**Kick-off: wooden motorised car kit**

Schools and parents ask us for a first electromechanics kit: a small wooden car that a child of eight or over builds in one sitting and then watches drive away under its own power. It needs no steering and no remote control. We plan for 20,000 kits a year. It is a cheap product, so cost weighs heavily in every choice.

**What it must do**
- Run at 3 V from AA cells (IEC LR6, up to 14.5 mm across and 50.5 mm long).
- Cross 3 m of hard indoor floor from rest in under 4 s, drifting no more than 1 m sideways.
- Start and stop with one finger, without opening anything. The cells must not come out without a tool.
- Survive being left pushing against a wall on a hard floor.
- Survive a child leaning on it with 80 N over one axle.

**Limits**
- At most 180 mm long, 115 mm wide and 80 mm high, to suit our box.
- At most 150 g with cells.
- Nothing but the wheels closer than 3 mm to a flat floor, so that it passes door strips and rug edges.
- No glue, and simple hand tools only. No step may need a push of more than 80 N.
- EN 71-1 and EN 62115 apply.

**Who makes it**
We are an educational-kit maker with sheet cutting, routing, printing and packing in house. Outside we have the usual suppliers for moulding, casting, stamping, turning, wire and tube work, and the toy and fastener catalogues.

Please come back with a layout, the drive figures and a verdict on each target above.

# The design

**How much push a small car needs**

I start with the floor. A car near 140 g, on 3 mm axles in plain bearings, may need up to 1.5 mN m at them to keep rolling, an estimate. The cheapest motor that suits 3 V is the size 130 toy motor: 9,000 rpm unloaded, 0.45 mN m rated, 2 mN m stalled. Direct drive would overload it, because the rated torque is less than a third of what rolling may take. The motor needs a reduction.

Ground clearance limits the reduction. I choose 37 mm wheels, which put the axle 18.5 mm above the floor. A single spur stage of module 0.5 with 16 and 56 teeth gives 3.5:1. At 90% efficiency the axle gets 0.45 × 3.5 × 0.9 = 1.4 mN m rated and 6.3 mN m stalled. The gear's tip radius is 14.6 mm, which leaves 3.9 mm to the floor. A 64-tooth gear would leave only 1.9 mm and miss the 3 mm limit. A second stage would add a shaft and two gears to a cheap kit.

Unloaded, the rim runs at 2,571 rpm × π × 37 mm = 5 m/s. The cells' own resistance takes about an eighth off the stall torque, so the starting thrust is 5.5 mN m / 18.5 mm = 0.3 N.

**Where the cells go**

Two AA cells in series give 3 V. A bought two-cell holder with a knife switch is 62 mm long and 33 mm wide, and its rear shroud adds 3 mm. Lengthwise it fits between side frames that stand 45.5 mm apart inside. Crosswise it would push the frames at least 16.5 mm further apart. With the same wheels and spacers the car would grow from 102.4 to 119 mm, over the limit.

The holder cannot sit over the driven axle, because the motor, only 18.25 mm from that axle, fills the deck there. So the motor and gear take the rear and the cells take the nose. The price is grip: I estimate that the rear tyres carry about 0.6 N and pass about 0.2 N to a hard floor. That also helps, since against a wall the wheels slip before the motor stalls.

**A wooden frame that has to hold gears**

The body is 2.5 mm plywood: a flat chassis, two upright side frames, a wing, a canopy and a strip over the cells. A 2 mm screw driven into the sheet's edge then stays 0.25 mm inside either face, so I would not go thinner. In dense 4 mm sheet the car would weigh about 168 g. Laser cutting suits 20,000 kits: it needs no die, and it cuts the openings, tenons and screw slits in one setting.

Each side frame has two lugs that pass through the chassis and carry the axles 6 mm below its top. Separate bearing blocks would be four more pieces, and the rear two would add a fit between axle and motor. The axles run in bare 3.2 mm holes in the wood. At 2,571 rpm a 3 mm wire rubs at only 0.4 m/s under a fraction of a newton, so I leave out bushes and accept that wear has to be tested.

Panels sit on tenons 2.1 mm high, 0.4 mm short of the sheet, so a washer-head screw clamps the panel and not the tenon. The screw cuts its thread in a slit 1.3 mm wide. A 7 mm screw through 2.5 mm of wood goes 4.5 mm into a slit 5 mm deep. Fourteen of these screws hold all the wood. The strip over the cells has no tenons: it lies between the side frames, and a screw through each frame enters a slit in its end.

The motor hangs between two plywood plates that bear on its ends. One takes the round front boss. The other has a D-shaped hole for the flatted rear boss and so takes the reaction torque. Each plate's two screws stand 12 mm apart; at 15 mm the heads of the rear ones would leave the axle only 0.2 mm.

Wooden fits move the gear centres, by my estimate up to 0.22 mm either way from 18.25 mm. Instead of asking for tighter wood, I make the teeth deep: 1.35 mm in all, with a gear addendum of 0.625 mm. The pinion is shifted by 0.3 module, which thickens its roots. Tip to root there is 0.3 mm of clearance at nominal centres, so the teeth neither jam nor lose mesh.

**Axles, wheels and a leaning child**

With 80 N over the middle of one axle, each wheel carries 40 N. The floor contact lies 17.1 mm outside the middle of the lug, so 2 mm wire would see 40 × 17.1 / 0.785 = 871 MPa. Hard-drawn stainless wire of that size would hold, but not far above 100 N. With the hand over one side frame, the near wheel carries 80 × 65.1 / 82.2 = 63 N, and 2 mm wire would see about 1,380 MPa and might stay bent. So both axles are hard-drawn stainless wire of 3 mm, which sees only 80 × 17.1 / 2.65 = 516 MPa even if a hand on the wing's edge puts the whole load on one wheel. The price is that it rubs at a radius half as large again and weighs 5.6 g against 2.5 g. The wire is straightened, cut to 100 mm and chamfered.

At 80,000 a year the wheels are moulded in polypropylene, with a tread that draws from a parting line in the centre band. A plywood disc would have only 2.5 mm of bore and would wobble; the moulded boss holds the wire for 8.4 mm. Hard polypropylene grips less than a rubber tyre, but it saves a piece. The gears are moulded in acetal, which runs dry.

Every pressed bore has three ribs: on the axles it is 3.1 mm with ribs standing in to 2.92 mm, and on the motor shaft 2.1 mm with ribs to 1.92 mm. Only the ribs crush, so I expect about 50 N for a gear and 65 N for a wheel. Even if half the gear's 50 N remains as grip, 25 N × 1.5 mm = 37.5 mN m, nearly six times the stall torque at the axle.

Loose nylon spacers, a stock 16 mm size, lie between lugs and wheels. With the wire bottomed in both wheels, 0.7 mm of end float remains.

**Wires and the order of work**

The red and black leads are soldered to holder and motor before packing. With the cells the right way round, that fixes the direction of travel, and both leads are too short to reach the gears. The switch joins the two cells at the front, ahead of the canopy.

The child fits the plates and pinion to the motor, sets this unit and the holder on the deck, and screws them down. The side frames follow, then the wing, which braces them while the gear is pressed. With the car on its back, the gear lies in its slot, resting on the pinion. The rear axle enters from the left, a funnel in the bore picks the gear up, and the right lug backs its hub. This is the fiddliest step and needs a good picture in the leaflet. The front axle, the right wheels, the cells, the strip over them and the canopy finish the car. The strip is held up until its slits show in the side frames' holes. For new cells four screws come out, two from the canopy and two from the strip.

**Against the brief**

- Size: met, at 160.5 × 102.4 × 70 mm.
- Mass: to be weighed. I estimate about 127 g as budgeted and 145 g if the plywood is dense. The fuse called for below adds a little more.
- Supply: 3 V met with two AA cells, their fit to be tested. The holder's beds are drawn for cells of 14.3 mm, so one of the full 14.5 mm is to be tried.
- 3 m in 4 s: to be tested. At worst (0.2 − 0.081) N / 0.145 kg gives 0.82 m/s² and about 2.7 s; the motor's thrust falls below that 0.2 N only above about 1.7 m/s, which hardly changes the time.
- Drift: to be tested. Bearing play alone, 0.2 mm over 48 mm at both axles in opposite senses, gives a radius of 8.7 m and 0.52 m of drift. Unequal wheels and the floor add to it.
- Floor clearance: met, 3.9 mm under the gear.
- Finger switch: to be tested. The blade swings 90° in the open, about 16 mm ahead of the canopy, so a finger reaches it with nothing opened. The force it needs isn't known, and the car weighs only about 1.3 N: if an upward push lifts the car before the blade opens, the holder needs a looser clip.
- Cells held in: to be tested, with pulls on the canopy and the strip. The canopy's nose leaves only about 4 mm above the cells, but at their rear ends the room under it grows to about 13 mm, and a child could work a cell out backward under the wing. The plywood strip shuts that way out: it lies 0.8 mm above the cells, which would have to rise about 13 mm to pass the holder's end wall. A cell that pushes up loads the strip's screws sideways and does not draw them. The price is two more screws to undo at each change of cells.
- Wall: missed. On a hard floor the wheels slip, but 0.2 N × 18.5 mm = 3.7 mN m at the axle is over twice the rated torque, so the motor heats up. If the wheels are held fast, the motor stalls at about 1.3 A with no fuse, and someone must open the switch. A self-resetting fuse in the red lead must cut the current before the motor is spoilt or hot enough to burn a child, also while the wheels slip and it draws only about 1.3 × 3.7 / 5.5 = 0.9 A; its rating, which must still let the car start, has to be worked out and tested, and its resistance takes a little thrust. The model that follows still lacks this fuse, which holds up its release.
- 80 N lean: met for the axles, which see at most 516 MPa wherever the hand lies, well under the 871 MPa that such wire holds. The 3 mm wire brings up to half as much friction again as 2 mm: rolling may take 1.5 mN m, just over the 1.4 mN m rated, so by that estimate the motor is overloaded. The friction must be measured before release; if it is that high, a 14-tooth pinion, with the motor moved to suit, would give 0.45 × 4 × 0.9 = 1.6 mN m. The motor's heat on a long run is to be tested as well. The press fits on the axles, the wooden lugs, the panels and the wheel bosses are to be tested.
- Tools, glue and push: a cross-head screwdriver and a 5.5 mm spanner, for the holder's two M3 lock nuts, are enough, and no glue is used. The highest push is about 65 N, to be tested with children.
- Built in one sitting: not shown yet; children of eight must be timed with the leaflet.
- EN 71-1 and EN 62115: to be tested, above all the heat of a stalled motor and the gear that is open underneath. The model has no guard there, and one must be added unless the drive proves too weak to hurt a finger.
- Cost: not costed, which must be done for 20,000 kits before release. The choices follow it: flat wood, four moulded wheels from one tool, two small gears, and catalogue parts.

design.py (build123d, millimetres) builds the pieces and their assembly, and ends with product, the parts list, where each made piece names the folder of its shop programs. Its other words: bodies: what moves as one, the first standing still; joins: how the copies of a body hold; joints: a tree, each at 0 in the pose drawn; holds_by: the pair that keeps a setting, or hand, or load; flexible: thin and springy; stops: copies that meet at the end of a range; couples: gears, screws, belts and cables; rolls: how it runs on the floor; cables: drawn only; order: each copy with the way it comes from, and how far; show: about six seconds of the product at work; along: threaded on before the wire is fixed; bends: pressed aside as the other moves; yearly: how many are made in a year; spec: the ratings, loads, sizes and flows of such a product; drives: what moves each axis.

FILE: design.py
"""Wooden motorised buggy kit: plywood body, one 130 motor geared to the rear axle, two AA cells and a knife switch."""

import math

from build123d import *


# Layout: x forward from the rear axle, y to the left, z up from the floor
PLY = 2.5
WHEELBASE = 72.5
AXLES_X = (0, WHEELBASE)
WHEEL_D = 37
AXLE_Z = WHEEL_D / 2
DECK_Z = 24.5  # top of the chassis
UNDER_Z = DECK_Z - PLY
FRAME_Y = 24  # middle of each side frame
SIDES = (-1, 1)  # right, left

# Wood joints: a tenon in a mortise, and a screw that cuts its thread in a slit
TENON_W = 10
TENON_H = 2.1  # short of the ply, so that the screw's head clamps the panel
JOINT_PLAY = 0.15
SLIT_W = 1.3
SLIT_DEPTH = 5  # from the shoulder
SCREW_HOLE_D = 2.2
FOOT_SCREW_INSET = 9.5
FOOT_SCREWS_X = (FOOT_SCREW_INSET, WHEELBASE - FOOT_SCREW_INSET)

# Washer-head tapping screw 2 x 7
SCREW_D, SCREW_L, SCREW_PITCH, SCREW_POINT = 2, 7, 0.8, 1.2
SCREW_WASHER_D, SCREW_WASHER_H = 5.6, 0.5
SCREW_HEAD_D, SCREW_HEAD_H, SCREW_HEAD_R = 4, 1.8, 1
RECESS_L, RECESS_W, RECESS_DEPTH = 2.3, 0.55, 1.1

# Chassis, left half from nose to tail
CHASSIS_Y, FLARE_Y = 28.5, 39
BUMPER = [(113, 4.5), (104.5, 23), (106.5, 26.5), (106.5, 31.5), (101.5, FLARE_Y), (92.5, FLARE_Y), (92.5, CHASSIS_Y)]
FLARE = [(51, CHASSIS_Y), (42, FLARE_Y), (20.5, FLARE_Y), (20.5, CHASSIS_Y)]
FIN = [(-21, CHASSIS_Y), (-21, FLARE_Y), (-25.5, FLARE_Y), (-31, CHASSIS_Y)]
TAIL_LOOP = [(-37.5, 25.5), (-37.5, 18.5), (-30.5, 14)]
TAIL_EDGE = [(-28, 9)]
BUMPER_WINDOW = [(102, 3), (109.5, 3), (103, 20), (100, 20), (100, 9)]
LOOP_WINDOW = [(-35, 24), (-35, 20), (-30.5, 17), (-28.5, 18), (-28.5, 25), (-31, 26)]
BUMPER_WINDOW_R = 1.5
CORNER_R = 0.6
GEAR_SLOT_L, GEAR_SLOT_W = 29.5, 4.5  # its rear end and the pinion nest the loose gear
MOTOR_VENT = (16, 18, 1.5)  # length, width and corner radius; air to the can
HOLDER_WINDOW = (28, 29, 3)  # length, width and corner radius; between the holder's screws

# Side frame: x, and height above the deck
WING_SEAT, WING_SLOPE = (-18.5, 41), 3
CANOPY_SEAT, CANOPY_SLOPE = (50.5, 27), 14
SEAT_L = 15
FRAME_NOSE = [(90.5, 0), (90.5, 1.5), (73.5, 18)]
FRAME_WAIST = [(30, 30), (-8, 37.5)]
FRAME_TAIL = [(-38, 22.5), (-37, 17.5), (-25.5, 10), (-27.5, 0)]
FRAME_NOSE_R = 15
FRONT_WINDOW = [(30, 9.5), (60, 9.5), (34, 20)]
MOTOR_WINDOW = [(-15.5, 9), (0, 9), (8, 23.5), (-2.5, 29.5)]
TAIL_WINDOW = [(-19, 14), (-13.5, 23), (-32, 21.5)]
LUG_W = 12
BEARING_D = 3.2  # the axle runs in the wood

# Wing, left half, from the middle of its mortises
WING_OUTLINE = [(40, 0), (26.5, 30), (26.5, 40.5), (12, 49.5), (-26, 49.5), (-29, 46.5), (-29, 40.5), (-19.5, 31.5), (-29, 0)]
WING_WINDOW_Y = FRAME_Y + PLY / 2
WING_FRONT_WINDOW = [(33, 0), (17.5, WING_WINDOW_Y), (10, WING_WINDOW_Y), (25.5, 0)]
WING_REAR_WINDOW = [(-17, 0), (-6.5, WING_WINDOW_Y), (-14.5, WING_WINDOW_Y), (-25.5, 0)]
WING_SLOT = [(-24, 44.2), (-10, 36.8), (-2, 36.8), (-16, 44.2)]
WING_SLOTS, WING_SLOT_PITCH = 3, 13

# Canopy, from the middle of its mortises
CANOPY_Y = 37.5
CANOPY_NOSE_X, CANOPY_SHOULDER_X, CANOPY_HORN_X, CANOPY_HOLLOW_X = 27.5, 15.5, -27.5, -19
CANOPY_R = 2
CHEVRON = [(3, 0), (-13.3, 18), (-17, 18), (-0.7, 0)]
CHEVRONS, CHEVRON_PITCH = 3, 9.8

# Plain wire axles; a loose spacer, standard size M3 x 16, lies between each lug and its wheel
AXLE_D, AXLE_L, AXLE_CHAMFER = 3, 100, 0.3
SPACER_D, SPACER_BORE, SPACER_L, SPACER_EDGE = 6, 3.2, 16, 0.2
END_FLOAT = 0.7  # with both wheels pressed home
SPACER_Y = FRAME_Y + PLY / 2 + END_FLOAT / 2

# Bores pressed on by hand: they clear the shaft, and only three ribs are 0.08 tight and crush; about 50 N for a gear and 65 N for a wheel
BORE_PLAY, BORE_LEAD = 0.1, 0.3
CRUSH_RIBS, CRUSH_RIB_W, CRUSH = 3, 0.3, 0.08  # count, width, and how much the bore between their crests is under the shaft
CRUSH_L, CRUSH_RAMP = 3, 0.4  # in the gears, behind a pilot; in the wheels the ribs run the whole depth

# Wheel: radius, and height above its open inner rim
WHEEL_W = 17
BAND_FROM, BAND_TO = 5.2, 8.6  # the ribbed centre band stands highest and carries the parting line
BAND_RIBS, BAND_GROOVE_W, BAND_GROOVE_R = 60, 0.9, 18.25
RIM_R, TREAD_R = 17.8, 18.2
SHOULDER = [(18, 14.7), (17.7, 15.4), (17, 15.8)]
LUGS = 15
INNER_GROOVE = [(0, 17.5, 3.6), (BAND_FROM, 17.8, 3.3)]  # height, floor radius, width
OUTER_GROOVE = [(BAND_TO, 17.8, 2.3), (11.5, 17.6, 2.5), (13, 16.4, 2.6), (16.5, 15.4, 2.9)]
GROOVE_BACK = [(10.5, 16.6, 4.2), (12.5, 15.3, 4.4), (15.3, 14.5, 4.7)]  # the wall follows each deep groove
BLOCK_NOTCH = [(12.2, 17.7, 2), (16.5, 17.2, 2.3)]  # in the shoulder of each outer block
FACE_FLOOR = 16.2
SIDEWALL = [(15.9, 15.95), (15.1, 16.45)]  # foot and crown of the bead round the rim ring
RING_R = (13.1, 14.3)
STAR_R = (5.3, 10.2)
HUB_CAP_R = 2.9
STUDS, STUD_R, STUD_D, STUD_H = 25, 11.6, 0.9, 0.6
SPOKES = 5
WHEEL_WINDOW_R, WHEEL_WINDOW_ANGLE = (6, 9.6), 19
FACE_UNDER = 15
HOLLOW = [(14.3, FACE_UNDER), (15.8, 14.6), (16.4, 13), (16.6, 0)]
BOSS_R = (2.8, 2.95)  # tip and root
BORE_FLOOR = 1.2
BORE_DEPTH = AXLE_L / 2 - SPACER_Y - SPACER_L  # the boss reaches to the spacer
RIB_W, RIB_H = 0.9, 2
GUSSET = [(RIB_H, 12, RIB_W), (5, 3.5, 0.8)]  # depth, outer radius, width; carries the boss under a leaning hand
RIB_FROM = BOSS_R[0] - RIB_W / 2
BOSS_FROM = WHEEL_W - BORE_FLOOR - BORE_DEPTH
WHEEL_Y = AXLE_L / 2 + BORE_FLOOR - WHEEL_W  # the axle bottoms in the bore
WHEEL_TURN = (0, 90)

# Spur stage, module 0.5, 20 degrees
MODULE, PRESSURE_ANGLE = 0.5, 20
GEAR_TEETH = 56
PINION_TEETH = 16
# Deep teeth, which stay in mesh and run free while the play of the wooden fits moves their centres by 0.25 either way
TOOTH_DEPTH, GEAR_ADDENDUM, PINION_SHIFT = 2.7, 1.25, 0.3  # in modules
TOOTH_THINNING, ROOT_ROUND, CENTRE_PLAY = 0.07, 0.15, 0.1
GEAR_W, GEAR_WEB, GEAR_RIM_R = 2.5, 1.5, 11.5
GEAR_HUB_D, GEAR_HUB_IN, GEAR_FILLET = 5.5, 2, 0.4  # the hub's inner end is measured from the middle of the teeth
GEAR_FUNNEL = 0.6  # the axle's tip lifts the gear from its nest
PINION_W = 5
RATIO = GEAR_TEETH / PINION_TEETH
CENTRES = MODULE * ((GEAR_TEETH + PINION_TEETH) / 2 + PINION_SHIFT) + CENTRE_PLAY

# Motor, standard size 130
MOTOR_D, MOTOR_FLATS, CAN_L, CAN_R, CAP_L = 20.1, 15.1, 20, 0.9, 5
FRONT_BOSS_D, FRONT_BOSS_H = 6.1, 1.6
REAR_BOSS_D, REAR_BOSS_H, REAR_BOSS_FLAT = 10, 2.3, 4
SHAFT_D, SHAFT_L, SHAFT_IN, SHAFT_PLAY = 2, 9.5, 18, 0.04
CRIMP_W, CRIMP_L, CRIMP_T = 3, 2, 0.5  # the can's ears, bent into the cap
TAG_X, TAG_W, TAG_H, TAG_T, TAG_HOLE_D = 4, 2, 3, 0.3, 1
MOTOR_H = 10  # axis above the deck
MOTOR_FACE_Y = -11
MOTOR_Z = DECK_Z + MOTOR_H
MESH_ANGLE = math.degrees(math.asin((MOTOR_Z - AXLE_Z) / CENTRES))
MOTOR_X = CENTRES * math.cos(math.radians(MESH_ANGLE))
MOTOR_BACK_Y = MOTOR_FACE_Y + CAN_L + CAP_L
SHAFT_END_Y = MOTOR_FACE_Y - SHAFT_L
GEAR_Y = SHAFT_END_Y + PINION_W / 2  # the gear runs on the middle of the pinion
GEAR_HUB_OUT = FRAME_Y - PLY / 2 - END_FLOAT / 2 + GEAR_Y  # the hub meets the right lug as the left spacer meets the left one
TAG_Y = MOTOR_BACK_Y - CAP_L / 2
TAG_Z = MOTOR_Z + MOTOR_FLATS / 2
MOTOR_RPM, MOTOR_RATED, MOTOR_STALL, GEAR_EFFICIENCY = 9000, 0.00045, 0.002, 0.9  # N m

# Motor plates
PLATE_W, PLATE_H, PLATE_R = 25, 18, 7
PLATE_TENON_X, PLATE_TENON_W = 6, 7  # the heads of the rear screws clear the axle
BOSS_PLAY = 0.1
PLATES_Y = (MOTOR_FACE_Y - PLY / 2, MOTOR_BACK_Y + PLY / 2)  # both bear on the motor's ends
MOTOR_VENT_AT = (MOTOR_X, sum(PLATES_Y) / 2)
PLATE_TENONS = [(MOTOR_X + side * PLATE_TENON_X, y) for y in PLATES_Y for side in SIDES]

# Cells, IEC LR6 (AA)
CELL_D, CELL_L, CELL_EDGE, NUB_D, NUB_H = 14.3, 50.3, 0.4, 5.1, 1.2

# Holder for two AA cells with knife switch, from the middle of its underside
HOLDER_L, HOLDER_W, HOLDER_H, HOLDER_WALL, HOLDER_R = 62, 33, 15.5, 1.5, 3
HOLDER_X = 64.5
SHROUD_L = 3  # the rear wall reaches on round the solder tags
CELL_Y, CELL_H = 7.7, 9.3
LOW_WALL_H = 7
GRIP_L, GRIP_LIP_Y, GRIP_R = 39, 14.3, 3  # the high walls curl over the cells
HOLDER_HOLE_D, HOLDER_HOLE_PITCH = 3.7, 37
RIVET_D, RIVET_HEAD_D, RIVET_HEAD_H, RIVET_SEAT_D, RIVET_SEAT_H = 2.4, 4, 0.4, 7, 0.5
PLUS_D, PLUS_H = 5, 2.2
CLIP_D, CLIP_T, CLIP_GAP, CLIP_PINCH = 7, 0.3, 0.1, 0.1
CLIP_BEAD_H, CLIP_LIP_W, CLIP_LIP_L, CLIP_FLARE = 4, 3, 0.8, 25  # the blade leaves the bead 25 degrees above level
SPRING_R, SPRING_WIRE, SPRING_TURNS, SPRING_PRELOAD = (2.9, 1.8), 0.6, 4, 0.3  # 11 long when free
LEAD_TAG_L = 2.5
BLADE_L, BLADE_W, BLADE_T, BLADE_EYE_D = 32, 4, 0.5, 6
BLADE_ANGLE, BLADE_TRAVEL = 33, 90
BLADE_CLOSED = 14  # above level
STOP_D, STOP_R, PIVOT_PLAY = 1.6, (21, 5), 0.04  # the pips that stop the blade, closed and open
WALL_X = HOLDER_L / 2 - HOLDER_WALL  # inside of the end walls
CELL_Z = DECK_Z + CELL_H
TAG_END_X = HOLDER_X - HOLDER_L / 2 + RIVET_SEAT_H - LEAD_TAG_L
SPRING_L = 2 * WALL_X - PLUS_H - CELL_L  # from the wall to the cell, as fitted
HOLDER_BOLTS_X = [HOLDER_X + side * HOLDER_HOLE_PITCH / 2 for side in SIDES]

# Strip over the cells' rear ends, between the side frames; a screw through each frame enters its end
STRIP_X, STRIP_W, STRIP_GAP = 46, 14, 0.8
STRIP_L = 2 * FRAME_Y - PLY - JOINT_PLAY
STRIP_H = CELL_H + CELL_D / 2 + STRIP_GAP + PLY / 2  # middle of its ply above the deck

# ISO 7045 M3 x 8 and nylon-insert lock nut ISO 10511 M3
BOLT_D, BOLT_L, BOLT_HEAD_D, BOLT_HEAD_H, BOLT_HEAD_R, BOLT_HOLE_D = 3, 8, 5.6, 2.4, 1.4, 3.4
NUT_AF, NUT_HEX_H, NUT_H, NUT_COLLAR_D = 5.5, 2.4, 4, (5.2, 4.4)

LEAD_D = 1.3
UP = (Align.CENTER, Align.CENTER, Align.MIN)
DOWN = (Align.CENTER, Align.CENTER, Align.MAX)


def both_halves(half):
    """A whole outline from its left half; points on the centre line stand once."""
    return half + [(x, -y) for x, y in reversed(half) if y]


def polar(radius, degrees):
    return radius * math.cos(math.radians(degrees)), radius * math.sin(math.radians(degrees))


def along_seat(seat, slope, distance):
    run, drop = polar(distance, slope)
    return seat[0] + run, seat[1] - drop


def outline(points, radius=0):
    """A flat figure through the points, its corners rounded."""
    with BuildSketch() as figure:
        with BuildLine():
            Polyline(points, close=True)
        make_face()
        if radius:
            fillet(figure.vertices(), radius)
    return figure.sketch


def mortise(length=TENON_W):
    with BuildSketch() as hole:
        Rectangle(length + JOINT_PLAY, PLY + JOINT_PLAY)
    return hole.sketch


def make_chassis():
    with BuildPart() as chassis:
        with BuildSketch():
            add(outline(both_halves(BUMPER + FLARE + FIN + TAIL_LOOP + TAIL_EDGE), CORNER_R))
            for window, radius in ((BUMPER_WINDOW, BUMPER_WINDOW_R), (LOOP_WINDOW, CORNER_R)):
                for side in SIDES:
                    add(outline([(x, side * y) for x, y in window], radius), mode=Mode.SUBTRACT)
            with Locations(*[(x, side * FRAME_Y) for x in AXLES_X for side in SIDES]):  # for the axle lugs
                add(mortise(LUG_W), mode=Mode.SUBTRACT)
            with Locations(*PLATE_TENONS):  # for the motor plates
                add(mortise(PLATE_TENON_W), mode=Mode.SUBTRACT)
            with Locations((0, GEAR_Y)):
                Rectangle(GEAR_SLOT_L, GEAR_SLOT_W, mode=Mode.SUBTRACT)
            with Locations(MOTOR_VENT_AT):
                RectangleRounded(*MOTOR_VENT, mode=Mode.SUBTRACT)
            with Locations((HOLDER_X, 0)):
                RectangleRounded(*HOLDER_WINDOW, mode=Mode.SUBTRACT)
            with Locations(*[(x, side * FRAME_Y) for x in FOOT_SCREWS_X for side in SIDES]):
                Circle(SCREW_HOLE_D / 2, mode=Mode.SUBTRACT)
            with Locations(*[(x, 0) for x in HOLDER_BOLTS_X]):
                Circle(BOLT_HOLE_D / 2, mode=Mode.SUBTRACT)
        extrude(amount=PLY)
    return chassis.part


def make_side_frame():
    seats = ((CANOPY_SEAT, CANOPY_SLOPE), (WING_SEAT, WING_SLOPE))
    canopy_seat, wing_seat = ([along_seat(seat, slope, way * SEAT_L / 2) for way in (1, -1)] for seat, slope in seats)
    drop = DECK_Z - AXLE_Z
    with BuildPart() as frame:
        with BuildSketch() as profile:
            add(outline(FRAME_NOSE + canopy_seat + FRAME_WAIST + wing_seat + FRAME_TAIL))
            fillet(profile.vertices().sort_by_distance((*FRAME_NOSE[-1], 0))[0], FRAME_NOSE_R)
            for window in (FRONT_WINDOW, MOTOR_WINDOW, TAIL_WINDOW):
                add(outline(window), mode=Mode.SUBTRACT)
            with Locations(*[Location((*seat, 0), -slope) for seat, slope in seats]):
                Rectangle(TENON_W, 2 * TENON_H)
                Rectangle(SLIT_W, 2 * SLIT_DEPTH, mode=Mode.SUBTRACT)
            with Locations(*[(x, -drop) for x in AXLES_X]):  # lugs pass through the deck and carry the axles
                Rectangle(LUG_W, drop, align=(Align.CENTER, Align.MIN))
                Circle(LUG_W / 2)
                Circle(BEARING_D / 2, mode=Mode.SUBTRACT)
            with Locations((STRIP_X, STRIP_H)):  # for the screw into the strip over the cells
                Circle(SCREW_HOLE_D / 2, mode=Mode.SUBTRACT)
            with Locations(*[(x, 0) for x in FOOT_SCREWS_X]):
                Rectangle(SLIT_W, 2 * SLIT_DEPTH, mode=Mode.SUBTRACT)
        extrude(amount=PLY)
    return frame.part


def make_wing():
    with BuildPart() as wing:
        with BuildSketch():
            add(outline(both_halves(WING_OUTLINE), CORNER_R))
            for window in (WING_FRONT_WINDOW, WING_REAR_WINDOW):
                add(outline(both_halves(window)), mode=Mode.SUBTRACT)
            with Locations(*[(k * WING_SLOT_PITCH, 0) for k in range(WING_SLOTS)]):
                for side in SIDES:
                    add(outline([(x, side * y) for x, y in WING_SLOT]), mode=Mode.SUBTRACT)
            with Locations(*[(0, side * FRAME_Y) for side in SIDES]):
                add(mortise(), mode=Mode.SUBTRACT)
        extrude(amount=PLY)
    return wing.part


def make_canopy():
    with BuildPart() as canopy:
        with BuildSketch() as shield:
            with BuildLine():
                Polyline((CANOPY_HORN_X, -CANOPY_Y), (CANOPY_SHOULDER_X, -CANOPY_Y), (CANOPY_NOSE_X, 0), (CANOPY_SHOULDER_X, CANOPY_Y), (CANOPY_HORN_X, CANOPY_Y))
                ThreePointArc((CANOPY_HORN_X, CANOPY_Y), (CANOPY_HOLLOW_X, 0), (CANOPY_HORN_X, -CANOPY_Y))
            make_face()
            fillet(shield.vertices(), CANOPY_R)
            with Locations(*[(k * CHEVRON_PITCH, 0) for k in range(CHEVRONS)]):
                add(outline(both_halves(CHEVRON)), mode=Mode.SUBTRACT)
            with Locations(*[(0, side * FRAME_Y) for side in SIDES]):
                add(mortise(), mode=Mode.SUBTRACT)
        extrude(amount=PLY)
    return canopy.part


def make_cell_strip():
    with BuildPart() as strip:
        with BuildSketch():
            Rectangle(STRIP_W, STRIP_L)
            with Locations(*[(0, side * STRIP_L / 2) for side in SIDES]):
                Rectangle(SLIT_W, 2 * SLIT_DEPTH, mode=Mode.SUBTRACT)
        extrude(amount=PLY)
    return strip.part


def motor_plate(boss):
    """An arch on two tenons, each slit for a screw, with a hole for one of the 130 motor's bosses."""
    with BuildPart() as plate:
        with BuildSketch() as arch:
            Rectangle(PLATE_W, PLATE_H, align=(Align.CENTER, Align.MIN))
            fillet(arch.vertices().group_by(Axis.Y)[-1], PLATE_R)
            with Locations(*[(side * PLATE_TENON_X, 0) for side in SIDES]):
                Rectangle(PLATE_TENON_W, 2 * TENON_H)
                Rectangle(SLIT_W, 2 * SLIT_DEPTH, mode=Mode.SUBTRACT)
            with Locations((0, MOTOR_H)):
                add(boss, mode=Mode.SUBTRACT)
        extrude(amount=PLY)
    return plate.part


def flatted_boss(play=0):
    with BuildSketch() as boss:
        Circle((REAR_BOSS_D + play) / 2)
        with Locations((0, REAR_BOSS_FLAT + play / 2)):
            Rectangle(REAR_BOSS_D, REAR_BOSS_D, align=(Align.CENTER, Align.MIN), mode=Mode.SUBTRACT)
    return boss.sketch


def make_shaft_plate():
    with BuildSketch() as boss:
        Circle((FRONT_BOSS_D + BOSS_PLAY) / 2)
    return motor_plate(boss.sketch)


def make_cap_plate():
    return motor_plate(flatted_boss(BOSS_PLAY))  # the flat takes the motor's reaction torque


def tread_groove(rows, reach):
    """A groove, or the wall behind one, that widens and deepens away from the parting line, so that it draws."""
    with BuildPart() as groove:
        for height, floor, width in rows:
            with BuildSketch(Plane.XY.offset(height)):
                with Locations((floor, 0)):
                    Rectangle(reach - floor, width, align=(Align.MIN, Align.CENTER))
        loft(ruled=True)
    return groove.part


def boss_gusset():
    with BuildPart() as gusset:
        for depth, reach, width in GUSSET:
            with BuildSketch(Plane.XY.offset(FACE_UNDER - depth)):
                with Locations((RIB_FROM, 0)):
                    Rectangle(reach - RIB_FROM, width, align=(Align.MIN, Align.CENTER))
        loft(ruled=True)
    return gusset.part


def ribbed_bore(shaft):
    """The section of a bore for a shaft of this diameter, with its crush ribs."""
    bore = (shaft + BORE_PLAY) / 2
    with BuildSketch() as section:
        Circle(bore)
        with PolarLocations(bore, CRUSH_RIBS):
            Rectangle(bore, CRUSH_RIB_W, mode=Mode.SUBTRACT)
        Circle((shaft - CRUSH) / 2)
    return section.sketch


def lead_in(end, shaft):
    """The section of the chamfer at a bore's lower mouth, which runs on through the ribs."""
    mouth = (shaft + BORE_PLAY) / 2 + BORE_LEAD
    return outline([(0, end), (mouth, end), (0, end + mouth)])


def make_wheel():
    radius = WHEEL_D / 2
    grooves = [tread_groove(rows, radius + 1) for rows in (INNER_GROOVE, OUTER_GROOVE, BLOCK_NOTCH)]
    groove_back, gusset = tread_groove(GROOVE_BACK, SHOULDER[-1][0]), boss_gusset()
    with BuildPart() as wheel:
        with BuildSketch(Plane.XZ):
            with BuildLine():
                Polyline((0, BOSS_FROM), (BOSS_R[0], BOSS_FROM), (BOSS_R[1], FACE_UNDER), *HOLLOW,
                         (RIM_R, 0), (TREAD_R, BAND_FROM), (radius, BAND_FROM), (radius, BAND_TO), (TREAD_R, BAND_TO), SHOULDER[0])
                ThreePointArc(*SHOULDER)
                Line(SHOULDER[-1], SIDEWALL[0])
                ThreePointArc(*SIDEWALL, (RING_R[1], FACE_FLOOR))
                Polyline((RING_R[1], FACE_FLOOR), (0, FACE_FLOOR), (0, BOSS_FROM))
            make_face()
        revolve(axis=Axis.Z)
        with BuildSketch(Plane.XY.offset(BOSS_FROM)):  # the blind bore for the axle
            add(ribbed_bore(AXLE_D))
        extrude(amount=BORE_DEPTH, mode=Mode.SUBTRACT)
        with BuildSketch(Plane.XZ):
            add(lead_in(BOSS_FROM, AXLE_D))
        revolve(axis=Axis.Z, mode=Mode.SUBTRACT)
        with BuildSketch(Plane.XY.offset(FACE_FLOOR)):  # raised rim ring, spoke star and hub cap
            for inner, outer in (RING_R, STAR_R):
                Circle(outer)
                Circle(inner, mode=Mode.SUBTRACT)
            Circle(HUB_CAP_R)
        extrude(amount=WHEEL_W - FACE_FLOOR)
        with BuildSketch(Plane.XY.offset(FACE_FLOOR)):
            with PolarLocations(STUD_R, STUDS):
                Circle(STUD_D / 2)
        extrude(amount=STUD_H)
        with BuildSketch(Plane.XY.offset(FACE_UNDER)):  # a rib behind each spoke
            with PolarLocations(RIB_FROM, SPOKES):
                Rectangle(SHOULDER[-1][0] - RIB_FROM, RIB_W, align=(Align.MIN, Align.CENTER))
        extrude(amount=-RIB_H)
        with PolarLocations(0, SPOKES):
            add(gusset)
        with BuildSketch(Plane.XY.offset(FACE_UNDER)):  # windows between the spokes
            for k in range(SPOKES):
                middle = (k + 0.5) * 360 / SPOKES
                corners = [polar(WHEEL_WINDOW_R[1], middle + way * WHEEL_WINDOW_ANGLE) for way in (-1, 0, 1)]
                with BuildLine():
                    Polyline(corners[2], polar(WHEEL_WINDOW_R[0], middle), corners[0])
                    ThreePointArc(*corners)
                make_face()
        extrude(amount=WHEEL_W, mode=Mode.SUBTRACT)
        with PolarLocations(0, LUGS, 180 / LUGS):
            add(groove_back)
        for groove, start in zip(grooves, (0, 180 / LUGS, 0)):  # the two rows of blocks are staggered
            with PolarLocations(0, LUGS, start):
                add(groove, mode=Mode.SUBTRACT)
        with BuildSketch(Plane.XY.offset(BAND_FROM)):
            with PolarLocations(BAND_GROOVE_R, BAND_RIBS, 180 / BAND_RIBS):
                Rectangle(1, BAND_GROOVE_W, align=(Align.MIN, Align.CENTER))
        extrude(amount=BAND_TO - BAND_FROM, mode=Mode.SUBTRACT)
    return wheel.part


def make_axle():
    with BuildPart() as axle:
        Cylinder(AXLE_D / 2, AXLE_L)
        chamfer(axle.edges().filter_by(GeomType.CIRCLE), AXLE_CHAMFER)
    return axle.part


def make_spacer():
    with BuildPart() as spacer:
        Cylinder(SPACER_D / 2, SPACER_L, align=UP)
        chamfer(spacer.edges().filter_by(GeomType.CIRCLE), SPACER_EDGE)
        Cylinder(SPACER_BORE / 2, SPACER_L, align=UP, mode=Mode.SUBTRACT)
    return spacer.part


def press_bore(bottom, top, funnel, shaft):
    """A gear's through bore; the shaft enters at the top by a funnel and a pilot, and meets the ribs on a ramp."""
    bore, ribs_top = (shaft + BORE_PLAY) / 2, bottom + BORE_LEAD + CRUSH_L
    with BuildPart() as hole:
        with BuildSketch(Plane.XY.offset(bottom)):
            add(ribbed_bore(shaft))
        extrude(amount=top - bottom)
        with BuildSketch(Plane.XZ):
            add(lead_in(bottom, shaft))
            add(outline([(0, ribs_top), ((shaft - CRUSH) / 2, ribs_top), (bore, ribs_top + CRUSH_RAMP), (bore, top - funnel), (bore + funnel, top), (0, top)]))
        revolve(axis=Axis.Z)
    return hole.part


def spur_teeth(teeth, addendum=1, shift=0):
    """Involute teeth, each flank an arc through three of its points; one tooth points along x."""
    pitch, pressure = MODULE * teeth / 2, math.radians(PRESSURE_ANGLE)
    base, tip = pitch * math.cos(pressure), pitch + MODULE * (addendum + shift)
    root = tip - MODULE * TOOTH_DEPTH
    thickness = MODULE * (math.pi / 2 + 2 * shift * math.tan(pressure)) - TOOTH_THINNING
    low = root + ROOT_ROUND
    foot = max(base, low)

    def involute(r):
        angle = math.acos(base / r)
        return math.tan(angle) - angle

    def half_angle(r):
        return math.degrees(thickness / (2 * pitch) + involute(pitch) - involute(r))

    step, gap = 360 / teeth, 360 / teeth - half_angle(foot)
    with BuildLine() as tooth:
        for way in (-1, 1):
            ThreePointArc(*[polar(r, way * half_angle(r)) for r in (foot, pitch + MODULE * shift, tip)])
            if foot > low:
                Line(*[polar(r, way * half_angle(foot)) for r in (low, foot)])
        ThreePointArc(*[polar(tip, way * half_angle(tip)) for way in (-1, 0, 1)])
        ThreePointArc(polar(low, half_angle(foot)), polar(root, step / 2), polar(low, gap))
    with BuildSketch() as wheel:
        make_face([edge.rotate(Axis.Z, k * step) for k in range(teeth) for edge in tooth.edges()])
    return wheel.sketch


def make_axle_gear():
    teeth, hub = spur_teeth(GEAR_TEETH, addendum=GEAR_ADDENDUM), GEAR_HUB_D / 2
    with BuildPart() as gear:
        extrude(teeth, GEAR_W / 2, both=True)
        with Locations((0, 0, -GEAR_HUB_OUT)):  # the long end of the hub bears on the lug
            Cylinder(hub, GEAR_HUB_OUT + GEAR_HUB_IN, align=UP)
        with BuildSketch(Plane.XZ):  # cored from both faces to a central web
            with Locations(*[((hub + GEAR_RIM_R) / 2, side * (GEAR_WEB + GEAR_W) / 2) for side in SIDES]):
                RectangleRounded(GEAR_RIM_R - hub, GEAR_W, GEAR_FILLET)
        revolve(axis=Axis.Z, mode=Mode.SUBTRACT)
        add(press_bore(-GEAR_HUB_OUT, GEAR_HUB_IN, GEAR_FUNNEL, AXLE_D), mode=Mode.SUBTRACT)
    return gear.part


def make_pinion():
    with BuildPart() as pinion:
        extrude(spur_teeth(PINION_TEETH, shift=PINION_SHIFT), PINION_W / 2, both=True)
        add(press_bore(-PINION_W / 2, PINION_W / 2, BORE_LEAD, SHAFT_D), mode=Mode.SUBTRACT)
    return pinion.part


def can_section():
    with BuildSketch() as section:
        Circle(MOTOR_D / 2)
        Rectangle(MOTOR_D + 1, MOTOR_FLATS, mode=Mode.INTERSECT)
    return section.sketch


def can_ears():
    with BuildSketch(Plane.XY.offset(-CAN_L)) as ears:
        Circle(MOTOR_D / 2)
        Circle(MOTOR_D / 2 - CRIMP_T, mode=Mode.SUBTRACT)
        Rectangle(MOTOR_D + 1, CRIMP_W, mode=Mode.INTERSECT)
    return ears.sketch


def make_motor_can():
    with BuildPart() as can:
        extrude(can_section(), -CAN_L)
        fillet(can.faces().sort_by(Axis.Z)[-1].edges(), CAN_R)
        extrude(can_ears(), -CRIMP_L)
        Cylinder(FRONT_BOSS_D / 2, FRONT_BOSS_H, align=UP)
        Cylinder((SHAFT_D + SHAFT_PLAY) / 2, 2 * (SHAFT_IN + SHAFT_PLAY), mode=Mode.SUBTRACT)
    return can.part


def make_motor_cap():
    with BuildPart() as cap:
        with BuildSketch(Plane.XY.offset(-CAN_L)):
            add(can_section())
        extrude(amount=-CAP_L)
        extrude(can_ears(), -CRIMP_L, mode=Mode.SUBTRACT)
        with BuildSketch(Plane.XY.offset(-CAN_L - CAP_L)):
            add(flatted_boss())
        extrude(amount=-REAR_BOSS_H)
        with BuildSketch(Plane.XY.offset(-CAN_L - CAP_L / 2)):  # the two brush tags
            with Locations(*[(side * TAG_X, MOTOR_FLATS / 2) for side in SIDES]):
                RectangleRounded(TAG_W, 2 * TAG_H, TAG_W / 4)
                with Locations((0, TAG_H - TAG_W / 2)):
                    Circle(TAG_HOLE_D / 2, mode=Mode.SUBTRACT)
        extrude(amount=TAG_T / 2, both=True)
    return cap.part


def make_motor_shaft():
    with BuildPart() as shaft:
        with Locations((0, 0, -SHAFT_IN)):
            Cylinder(SHAFT_D / 2, SHAFT_IN + SHAFT_L, align=UP)
        chamfer(shaft.edges().group_by(Axis.Z)[-1], SHAFT_D / 10)
    return shaft.part


def make_holder_tray():
    with BuildPart() as tray:
        with BuildSketch(Plane.YZ.offset(HOLDER_L / 2)) as section:
            Rectangle(HOLDER_W, HOLDER_H, align=(Align.CENTER, Align.MIN))
            fillet(section.vertices().group_by(Axis.Y)[-1], HOLDER_R)
        extrude(amount=-HOLDER_L - SHROUD_L)
        with BuildSketch(Plane.YZ):  # two beds, each under a lip
            with Locations((0, CELL_H)):
                with GridLocations(2 * CELL_Y, 0, 2, 1):
                    Circle(CELL_D / 2)
                Rectangle(2 * GRIP_LIP_Y, HOLDER_H, align=(Align.CENTER, Align.MIN))
            with Locations((0, HOLDER_WALL)):
                Rectangle(CELL_Y, HOLDER_H, align=(Align.CENTER, Align.MIN))
        extrude(amount=WALL_X, both=True, mode=Mode.SUBTRACT)
        with BuildSketch(Plane.XZ):  # the walls are low at each end, for the fingers
            with Locations((0, LOW_WALL_H)):
                Rectangle(2 * WALL_X, HOLDER_H, align=(Align.CENTER, Align.MIN))
            RectangleRounded(GRIP_L, 2 * HOLDER_H, GRIP_R, mode=Mode.SUBTRACT)
        extrude(amount=HOLDER_W / 2, both=True, mode=Mode.SUBTRACT)
        with Locations(*[Location((end * (HOLDER_L / 2 - RIVET_SEAT_H), side * CELL_Y, CELL_H), (0, 90 * end, 0)) for end in SIDES for side in SIDES]):
            Cylinder(RIVET_SEAT_D / 2, RIVET_SEAT_H + SHROUD_L, align=UP, mode=Mode.SUBTRACT)
            Cylinder(RIVET_D / 2, 2 * HOLDER_WALL, mode=Mode.SUBTRACT)
        pips = [polar(r, angle + way * math.degrees(math.asin((BLADE_W + STOP_D) / 2 / r))) for r, angle, way in zip(STOP_R, (BLADE_CLOSED, BLADE_CLOSED + BLADE_TRAVEL), (-1, 1))]
        with Locations(*[Location((WALL_X, reach - CELL_Y, CELL_H + rise), (0, -90, 0)) for reach, rise in pips]):  # the blade stops on these pips
            Cylinder(STOP_D / 2, 2 * BLADE_T, align=UP)
        with GridLocations(HOLDER_HOLE_PITCH, 0, 2, 1):
            Cylinder(HOLDER_HOLE_D / 2, 2 * HOLDER_H, mode=Mode.SUBTRACT)
    return tray.part


def contact(stand_off, spring, tag):
    """A contact riveted through an end wall; z runs from the wall's inside toward the cell, y is up."""
    outside = RIVET_SEAT_H - HOLDER_WALL
    with BuildPart() as piece:
        with Locations((0, 0, outside)):
            Cylinder(RIVET_D / 2, stand_off + CLIP_T - outside, align=UP)
            Cylinder(RIVET_HEAD_D / 2, RIVET_HEAD_H, align=DOWN)
            if tag:
                Box(TAG_W, TAG_T, LEAD_TAG_L, align=DOWN)
        if spring:
            with BuildSketch(Plane.XY.offset(stand_off)):
                Circle(CLIP_D / 2)
            extrude(amount=CLIP_T)
            if stand_off:  # the switch's clip: a flared lip leads the blade in, and a bead presses it on the wall
                with BuildSketch(Plane.YZ):
                    with BuildLine():
                        run, flare = polar(CLIP_LIP_L, CLIP_FLARE)
                        bead = BLADE_T - CLIP_PINCH
                        back = [(0, stand_off), (CLIP_D / 2, stand_off), (CLIP_BEAD_H, bead), (CLIP_BEAD_H + run, bead + flare)]
                        Polyline(back + [(y, z + CLIP_T) for y, z in reversed(back)], close=True)
                    make_face()
                extrude(amount=CLIP_LIP_W / 2, both=True)
            start, steps = stand_off + CLIP_T + SPRING_WIRE / 10, 8 * SPRING_TURNS
            rise = SPRING_L + SPRING_PRELOAD - SPRING_WIRE / 2 - start
            with BuildLine(mode=Mode.PRIVATE):  # a conical coil, squeezed by the cell
                coil = Spline([(*polar(SPRING_R[0] + (SPRING_R[1] - SPRING_R[0]) * k / steps, 45 * k), start + rise * k / steps) for k in range(steps + 1)])
            with BuildSketch(Plane(coil @ 0, z_dir=coil % 0)):
                Circle(SPRING_WIRE / 2)
            sweep(path=Wire([coil.trim(k / steps, (k + 4) / steps) for k in range(0, steps, 4)]))
        else:
            with Locations((0, 0, stand_off)):
                Cylinder(PLUS_D / 2, PLUS_H - stand_off, align=UP)
    return piece.part


def make_plus_contact():
    return contact(0, spring=False, tag=True)


def make_minus_spring():
    return contact(0, spring=True, tag=True)


def make_switch_pivot():
    return contact(BLADE_T, spring=False, tag=False)


def make_switch_clip():
    return contact(BLADE_T + CLIP_GAP, spring=True, tag=False)


def make_switch_blade():
    with BuildPart() as blade:
        with BuildSketch():
            SlotCenterPoint((BLADE_L / 2, 0), (BLADE_L, 0), BLADE_W)
            Circle(BLADE_EYE_D / 2)
            Circle((RIVET_D + PIVOT_PLAY) / 2, mode=Mode.SUBTRACT)
        extrude(amount=-BLADE_T)
    return blade.part


def make_cell():
    with BuildPart() as cell:
        Cylinder(CELL_D / 2, CELL_L - NUB_H, align=UP)
        chamfer(cell.edges().filter_by(GeomType.CIRCLE), CELL_EDGE)
        Cylinder(NUB_D / 2, CELL_L, align=UP)
    return cell.part


def cross_recess(top):
    with BuildPart() as recess:
        with BuildSketch(Plane.XY.offset(top)):
            for turn in (0, 90):
                Rectangle(RECESS_L, RECESS_W, rotation=turn)
        extrude(amount=-RECESS_DEPTH)
    return recess.part


def make_tapping_screw():
    with BuildPart() as screw:
        Cylinder(SCREW_HEAD_D / 2, SCREW_HEAD_H, align=UP)
        fillet(screw.edges().group_by(Axis.Z)[-1], SCREW_HEAD_R)
        Cylinder(SCREW_WASHER_D / 2, SCREW_WASHER_H, align=UP)
        Cylinder(SCREW_D / 2, SCREW_L - SCREW_POINT, align=DOWN)
        with Locations((0, 0, SCREW_POINT - SCREW_L)):
            Cone(SCREW_D / 10, SCREW_D / 2, SCREW_POINT, align=DOWN)
        add(cross_recess(SCREW_HEAD_H), mode=Mode.SUBTRACT)
    return screw.part


def make_holder_screw():
    with BuildPart() as screw:
        Cylinder(BOLT_HEAD_D / 2, BOLT_HEAD_H, align=UP)
        fillet(screw.edges().group_by(Axis.Z)[-1], BOLT_HEAD_R)
        Cylinder(BOLT_D / 2, BOLT_L, align=DOWN)
        add(cross_recess(BOLT_HEAD_H), mode=Mode.SUBTRACT)
    return screw.part


def make_holder_nut():
    with BuildPart() as nut:
        with BuildSketch():
            RegularPolygon(NUT_AF / 2, 6, major_radius=False)
        extrude(amount=NUT_HEX_H)
        with Locations((0, 0, NUT_HEX_H)):
            Cone(NUT_COLLAR_D[0] / 2, NUT_COLLAR_D[1] / 2, NUT_H - NUT_HEX_H, align=UP)
        Cylinder(BOLT_D / 2, NUT_H, align=UP, mode=Mode.SUBTRACT)
    return nut.part


def across(x, y, z, turn=0, side=-1):
    """A place whose z points across the car, to the right unless side is 1."""
    return Location((x, y, z), (-90 * side, 0, -turn * side))


def on_seat(seat, slope):
    return Location((seat[0], 0, DECK_Z + seat[1]), (0, slope, 0))


def at_wall(end, side, inward=0):
    """A place on a cell's axis at the holder's front (1) or rear (-1) wall, its z pointing inward and its y up."""
    return Location(Plane((HOLDER_X + end * (WALL_X - inward), side * CELL_Y, CELL_Z), x_dir=(0, -end, 0), z_dir=(-end, 0, 0)))


if __name__ == "__main__":
    frame, wheel, axle, spacer = make_side_frame(), make_wheel(), make_axle(), make_spacer()
    screw, bolt, nut, cell = make_tapping_screw(), make_holder_screw(), make_holder_nut(), make_cell()
    motor_place = across(MOTOR_X, MOTOR_FACE_Y, MOTOR_Z)
    canopy_place, wing_place = on_seat(CANOPY_SEAT, CANOPY_SLOPE), on_seat(WING_SEAT, WING_SLOPE)
    assembly = Compound(children=[
        Location((0, 0, UNDER_Z)) * make_chassis(),  # Chassis-1
        *[across(0, side * FRAME_Y + PLY / 2, DECK_Z) * frame for side in SIDES],  # Side frame
        canopy_place * make_canopy(),  # Canopy-1
        wing_place * make_wing(),  # Wing-1
        Location((STRIP_X, 0, DECK_Z + STRIP_H - PLY / 2)) * make_cell_strip(),  # Cell strip-1
        across(MOTOR_X, PLATES_Y[0] + PLY / 2, DECK_Z) * make_shaft_plate(),  # Shaft plate-1
        across(MOTOR_X, PLATES_Y[1] + PLY / 2, DECK_Z) * make_cap_plate(),  # Cap plate-1
        motor_place * make_motor_can(),  # Motor can-1
        motor_place * make_motor_cap(),  # Motor cap-1
        motor_place * make_motor_shaft(),  # Motor shaft-1
        across(MOTOR_X, GEAR_Y, MOTOR_Z, MESH_ANGLE + 180 / PINION_TEETH, 1) * make_pinion(),  # Pinion-1
        across(0, GEAR_Y, AXLE_Z, MESH_ANGLE, 1) * make_axle_gear(),  # Axle gear-1
        *[across(x, 0, AXLE_Z) * axle for x in AXLES_X],  # Axle
        *[across(x, side * SPACER_Y, AXLE_Z, 0, side) * spacer for x in AXLES_X for side in SIDES],  # Spacer
        *[across(x, side * WHEEL_Y, AXLE_Z, turn, side) * wheel for x, turn in zip(AXLES_X, WHEEL_TURN) for side in SIDES],  # Wheel
        Location((HOLDER_X, 0, DECK_Z)) * make_holder_tray(),  # Holder tray-1
        at_wall(-1, 1) * make_plus_contact(),  # Plus contact-1
        at_wall(-1, -1) * make_minus_spring(),  # Minus spring-1
        at_wall(1, -1) * make_switch_pivot(),  # Switch pivot-1
        at_wall(1, 1) * make_switch_clip(),  # Switch clip-1
        at_wall(1, -1) * Rotation(0, 180, BLADE_ANGLE) * make_switch_blade(),  # Switch blade-1
        *[at_wall(side, side, SPRING_L) * cell for side in SIDES],  # Cell
        *[Location((x, 0, DECK_Z + HOLDER_WALL)) * bolt for x in HOLDER_BOLTS_X],  # Holder screw
        *[Location((x, 0, UNDER_Z), (180, 0, 0)) * nut for x in HOLDER_BOLTS_X],  # Holder nut
        *[Location((x, y, UNDER_Z), (180, 0, 0)) * screw for x, y in PLATE_TENONS],  # Tapping screw
        *[Location((x, side * FRAME_Y, UNDER_Z), (180, 0, 0)) * screw for x in FOOT_SCREWS_X for side in SIDES],  # Tapping screw
        *[place * Location((0, side * FRAME_Y, PLY)) * screw for place in (canopy_place, wing_place) for side in SIDES],  # Tapping screw
        *[across(STRIP_X, side * (FRAME_Y + PLY / 2), DECK_Z + STRIP_H, 0, side) * screw for side in SIDES],  # Tapping screw
    ])


def copies(name, first, last):
    return [f"{name}-{k}" for k in range(first, last + 1)]


def normal(slope):
    run, drop = polar(1, slope)
    return [drop, 0, run]


def wood(folder):
    return {"folder": folder, "material": "plywood", "finish": "#e3cf92 plywood"}  # basswood craft sheet, lighter than common plywood


MOTOR = "toy DC motor, size 130 with 2 mm shaft, flatted rear boss and side tags, 3 V 1.5 A, 9000 rpm"
HOLDER = "battery holder 2 x AA with knife switch and leads, 65 x 33 x 15.5, 3 V 2 A"
HOLDER_METAL = {"bought": HOLDER, "material": "spring steel, nickel plated", "finish": "nickel"}
EYE_Z = TAG_Z + TAG_H - TAG_W / 2

product = {
    "name": "Wooden motorised buggy kit",
    "yearly": 20000,
    "pieces": {
        "Chassis": wood("chassis"),
        "Side frame": wood("side_frame"),
        "Canopy": wood("canopy"),
        "Wing": wood("wing"),
        "Cell strip": wood("cell_strip"),
        "Shaft plate": wood("shaft_plate"),
        "Cap plate": wood("cap_plate"),
        "Wheel": {"folder": "wheel", "material": "PP", "finish": "black plastic"},
        "Axle": {"folder": "axle", "material": "stainless spring steel 301", "finish": "stainless steel"},  # bright drawn wire, hard as sold
        "Spacer": {"bought": "round spacer M3 x 16, bore 3.2, outside 6, nylon", "material": "PA6", "finish": "natural white nylon", "grams": 0.37},
        "Axle gear": {"folder": "axle_gear", "material": "acetal (POM)", "finish": "#e8641e plastic"},
        "Pinion": {"folder": "pinion", "material": "acetal (POM)", "finish": "white plastic"},
        "Motor can": {"bought": MOTOR, "material": "steel", "finish": "zinc steel", "grams": 15},  # with the magnets and the wound rotor
        "Motor cap": {"bought": MOTOR, "material": "PA6", "finish": "#d9482a plastic", "grams": 1.4},  # its two tags are brass
        "Motor shaft": {"bought": MOTOR, "material": "steel", "finish": "steel", "grams": 0.7},
        "Holder tray": {"bought": HOLDER, "material": "ABS", "finish": "black plastic", "grams": 6.5},
        "Plus contact": {**HOLDER_METAL, "grams": 0.3},
        "Minus spring": {**HOLDER_METAL, "grams": 0.3, "flexible": True},
        "Switch pivot": {**HOLDER_METAL, "grams": 0.3},
        "Switch clip": {**HOLDER_METAL, "grams": 0.3, "flexible": True},
        "Switch blade": {**HOLDER_METAL, "grams": 0.55},
        "Cell": {"bought": "CELL AA", "finish": "copper", "grams": 23},
        "Holder screw": {"bought": "ISO7045 M3x8"},
        "Holder nut": {"bought": "ISO10511 M3"},
        "Tapping screw": {"bought": "washer-head tapping screw 2 x 7, cross recess", "material": "steel", "finish": "zinc steel", "grams": 0.3,
                          "threads": [{"male": True, "d": SCREW_D, "pitch": -SCREW_PITCH, "from": [0, 0, 0], "to": [0, 0, -SCREW_L]}]},
    },
    "bodies": {
        "body": ["Chassis-1"],
        "rear wheels": ["Axle-1", "Axle gear-1", *copies("Spacer", 1, 2), *copies("Wheel", 1, 2)],
        "front wheels": ["Axle-2", *copies("Spacer", 3, 4), *copies("Wheel", 3, 4)],
        "rotor": ["Motor shaft-1", "Pinion-1"],
        "blade": ["Switch blade-1"],
    },
    "joins": [
        ["Pinion-1", "Motor shaft-1", "press"],
        ["Axle gear-1", "Axle-1", "press"],
        *[[f"Wheel-{k}", f"Axle-{(k + 1) // 2}", "press"] for k in range(1, 5)],
        *[[name, "Holder tray-1", "snap"] for name in copies("Cell", 1, 2)],
    ],
    "joints": [
        {"name": "rear axle", "type": "hinge", "on": "body", "moves": "rear wheels", "at": [0, 0, AXLE_Z], "axis": [0, 1, 0]},
        {"name": "front axle", "type": "hinge", "on": "body", "moves": "front wheels", "at": [WHEELBASE, 0, AXLE_Z], "axis": [0, 1, 0]},
        {"name": "motor", "type": "hinge", "on": "body", "moves": "rotor", "at": [MOTOR_X, MOTOR_FACE_Y, MOTOR_Z], "axis": [0, 1, 0]},
        {"name": "switch", "type": "hinge", "on": "body", "moves": "blade", "at": [HOLDER_X + WALL_X, -CELL_Y, CELL_Z], "axis": [1, 0, 0],
         "range": [BLADE_CLOSED - BLADE_ANGLE, BLADE_CLOSED + BLADE_TRAVEL - BLADE_ANGLE], "holds_by": ["Switch blade-1", "Switch pivot-1"]},  # the rivet's squeeze
    ],
    "stops": [
        {"joint": "switch", "at": BLADE_CLOSED - BLADE_ANGLE, "between": ["Switch blade-1", "Holder tray-1"]},
        {"joint": "switch", "at": BLADE_CLOSED + BLADE_TRAVEL - BLADE_ANGLE, "between": ["Switch blade-1", "Holder tray-1"]},
    ],
    "bends": [["Switch clip-1", "Switch blade-1"]],
    "couples": [{"follows": "motor", "drive": "rear axle", "ratio": -RATIO, "between": ["Pinion-1", "Axle gear-1"]}],
    "rolls": {"along": [1, 0, 0], "wheels": [["rear axle", "Wheel-1"], ["front axle", "Wheel-3"]], "driven_by": "rear axle"},
    # The ratings are those at 3 V on the motor's tags; behind the cells' resistance the peak is an eighth less
    "drives": [{"joint": "rear axle", "by": ["Motor can-1", "Motor shaft-1"], "rated": MOTOR_RATED * RATIO * GEAR_EFFICIENCY,
                "peak": MOTOR_STALL * RATIO * GEAR_EFFICIENCY, "speed": 6 * MOTOR_RPM / RATIO, "brake": False}],
    # One rail: 3 V from two AA cells in series, 0.4 A running and 1.3 A stalled, over 0.2 mm2 leads. There is no driver, brake, sensor or fuse.
    # Left cell's plus, red lead, motor, black lead, right cell's minus; right cell's plus, pivot, blade, clip, left cell's minus.
    # The knife switch links the two cells, and opening it is the only stop. Against a wall the wheels slip on a hard floor before the motor stalls.
    "cables": [  # soldered to the holder's tags and through the motor's before the kit is packed, red at the rear; neither is long enough to reach the gears
        {"d": LEAD_D, "finish": "red plastic", "through": [
            ["body", [TAG_END_X, CELL_Y, CELL_Z], [-1, 0, 0]],
            ["body", [25, 13, 37.5], [-0.3, 1, 1]],
            ["body", [24.5, 18.5, 50.5], [-0.4, 0.1, 1]],
            ["body", [14, 19, 57], [-1, 0.1, 0]],
            ["body", [4.5, 18.5, 49.5], [-0.4, -0.4, -1]],
            ["body", [MOTOR_X - TAG_X, TAG_Y, EYE_Z], [0, -1, -0.1]]]},
        {"d": LEAD_D, "finish": "black plastic", "through": [
            ["body", [TAG_END_X, -CELL_Y, CELL_Z], [-1, 0, 0]],
            ["body", [24.5, -9, 38.5], [-0.8, -0.2, 1]],
            ["body", [17.5, -9.5, 44.5], [-1, 0.3, 0.5]],
            ["body", [8.5, -1, 46.5], [-0.2, 1, 0]],
            ["body", [MOTOR_X + TAG_X, TAG_Y, EYE_Z], [0, 1, -0.1]]]},
    ],
    "order": [
        {"put": ["Chassis-1"]},
        {"group": "motor unit", "steps": [
            {"put": ["Motor can-1", "Motor cap-1", "Motor shaft-1"]},
            {"put": ["Shaft plate-1"], "from": [0, -1, 0], "travel": 15},
            {"put": ["Pinion-1"], "from": [0, -1, 0], "travel": 10},  # it lies on the table, which stops the shaft flush
            {"put": ["Cap plate-1"], "from": [0, 1, 0], "travel": 10}]},
        {"put": ["@motor unit"], "from": [0, 0, 1], "travel": 15},
        {"put": ["Holder tray-1", "Plus contact-1", "Minus spring-1", "Switch pivot-1", "Switch clip-1", "Switch blade-1"], "from": [0, 0, 1], "travel": 20},  # on its leads
        {"put": copies("Tapping screw", 1, 4), "from": [0, 0, -1], "travel": 15},
        {"put": copies("Holder screw", 1, 2), "from": [0, 0, 1], "travel": 30},
        {"put": copies("Holder nut", 1, 2), "from": [0, 0, -1], "travel": 15},
        {"put": copies("Side frame", 1, 2), "from": [0, 0, 1], "travel": 35},
        {"put": copies("Tapping screw", 5, 8), "from": [0, 0, -1], "travel": 20},
        {"put": ["Wing-1"], "from": normal(WING_SLOPE), "travel": 15},  # it braces the frames while the gear is pressed
        {"put": copies("Tapping screw", 11, 12), "from": normal(WING_SLOPE), "travel": 15},
        {"put": ["Axle gear-1"], "from": [-1, 0, -3], "travel": 30},  # with the car on its back, it lies on the pinion and the slot's rear end
        {"group": "rear set", "steps": [
            {"put": ["Axle-1"]},
            {"put": ["Spacer-2"], "from": [0, 1, 0], "travel": 30},
            {"put": ["Wheel-2"], "from": [0, 1, 0], "travel": 25}]},
        {"put": ["@rear set"], "from": [0, 1, 0], "travel": 95},  # pushed by its wheel until the spacer meets the left lug; the right lug backs the hub and so sets the gear
        {"group": "front set", "steps": [
            {"put": ["Axle-2"]},
            {"put": ["Spacer-4"], "from": [0, 1, 0], "travel": 30},
            {"put": ["Wheel-4"], "from": [0, 1, 0], "travel": 25}]},
        {"put": ["@front set"], "from": [0, 1, 0], "travel": 95},
        {"put": ["Spacer-1", "Spacer-3"], "from": [0, -1, 0], "travel": 30},
        {"put": ["Wheel-1", "Wheel-3"], "from": [0, -1, 0], "travel": 25},  # squeezed against the left wheel until the axle bottoms in both
        {"put": copies("Cell", 1, 2), "from": [0, 0, 1], "travel": 45},  # with the switch open, and minus end first against the spring
        {"put": ["Cell strip-1"], "from": [0, 0, 1], "travel": 25},  # held up until its slits show in the frames' holes
        {"put": ["Tapping screw-13"], "from": [0, -1, 0], "travel": 20},
        {"put": ["Tapping screw-14"], "from": [0, 1, 0], "travel": 20},
        {"put": ["Canopy-1"], "from": normal(CANOPY_SLOPE), "travel": 25},  # it comes off by its two screws when the cells are changed, and then the strip by its own two
        {"put": copies("Tapping screw", 9, 10), "from": normal(CANOPY_SLOPE), "travel": 20},
    ],
    "show": [
        {"move": {"switch": BLADE_CLOSED - BLADE_ANGLE}, "seconds": 0.8},
        {"move": {"rear axle": 1080}, "seconds": 4, "steady": True},
        {"move": {"switch": BLADE_CLOSED + BLADE_TRAVEL - BLADE_ANGLE}, "seconds": 1},
        {"move": {"switch": 0}, "seconds": 0.5},
    ],
    "spec": {"size": [161, 102, 70], "volts": 3,
             "grams": 127},
}
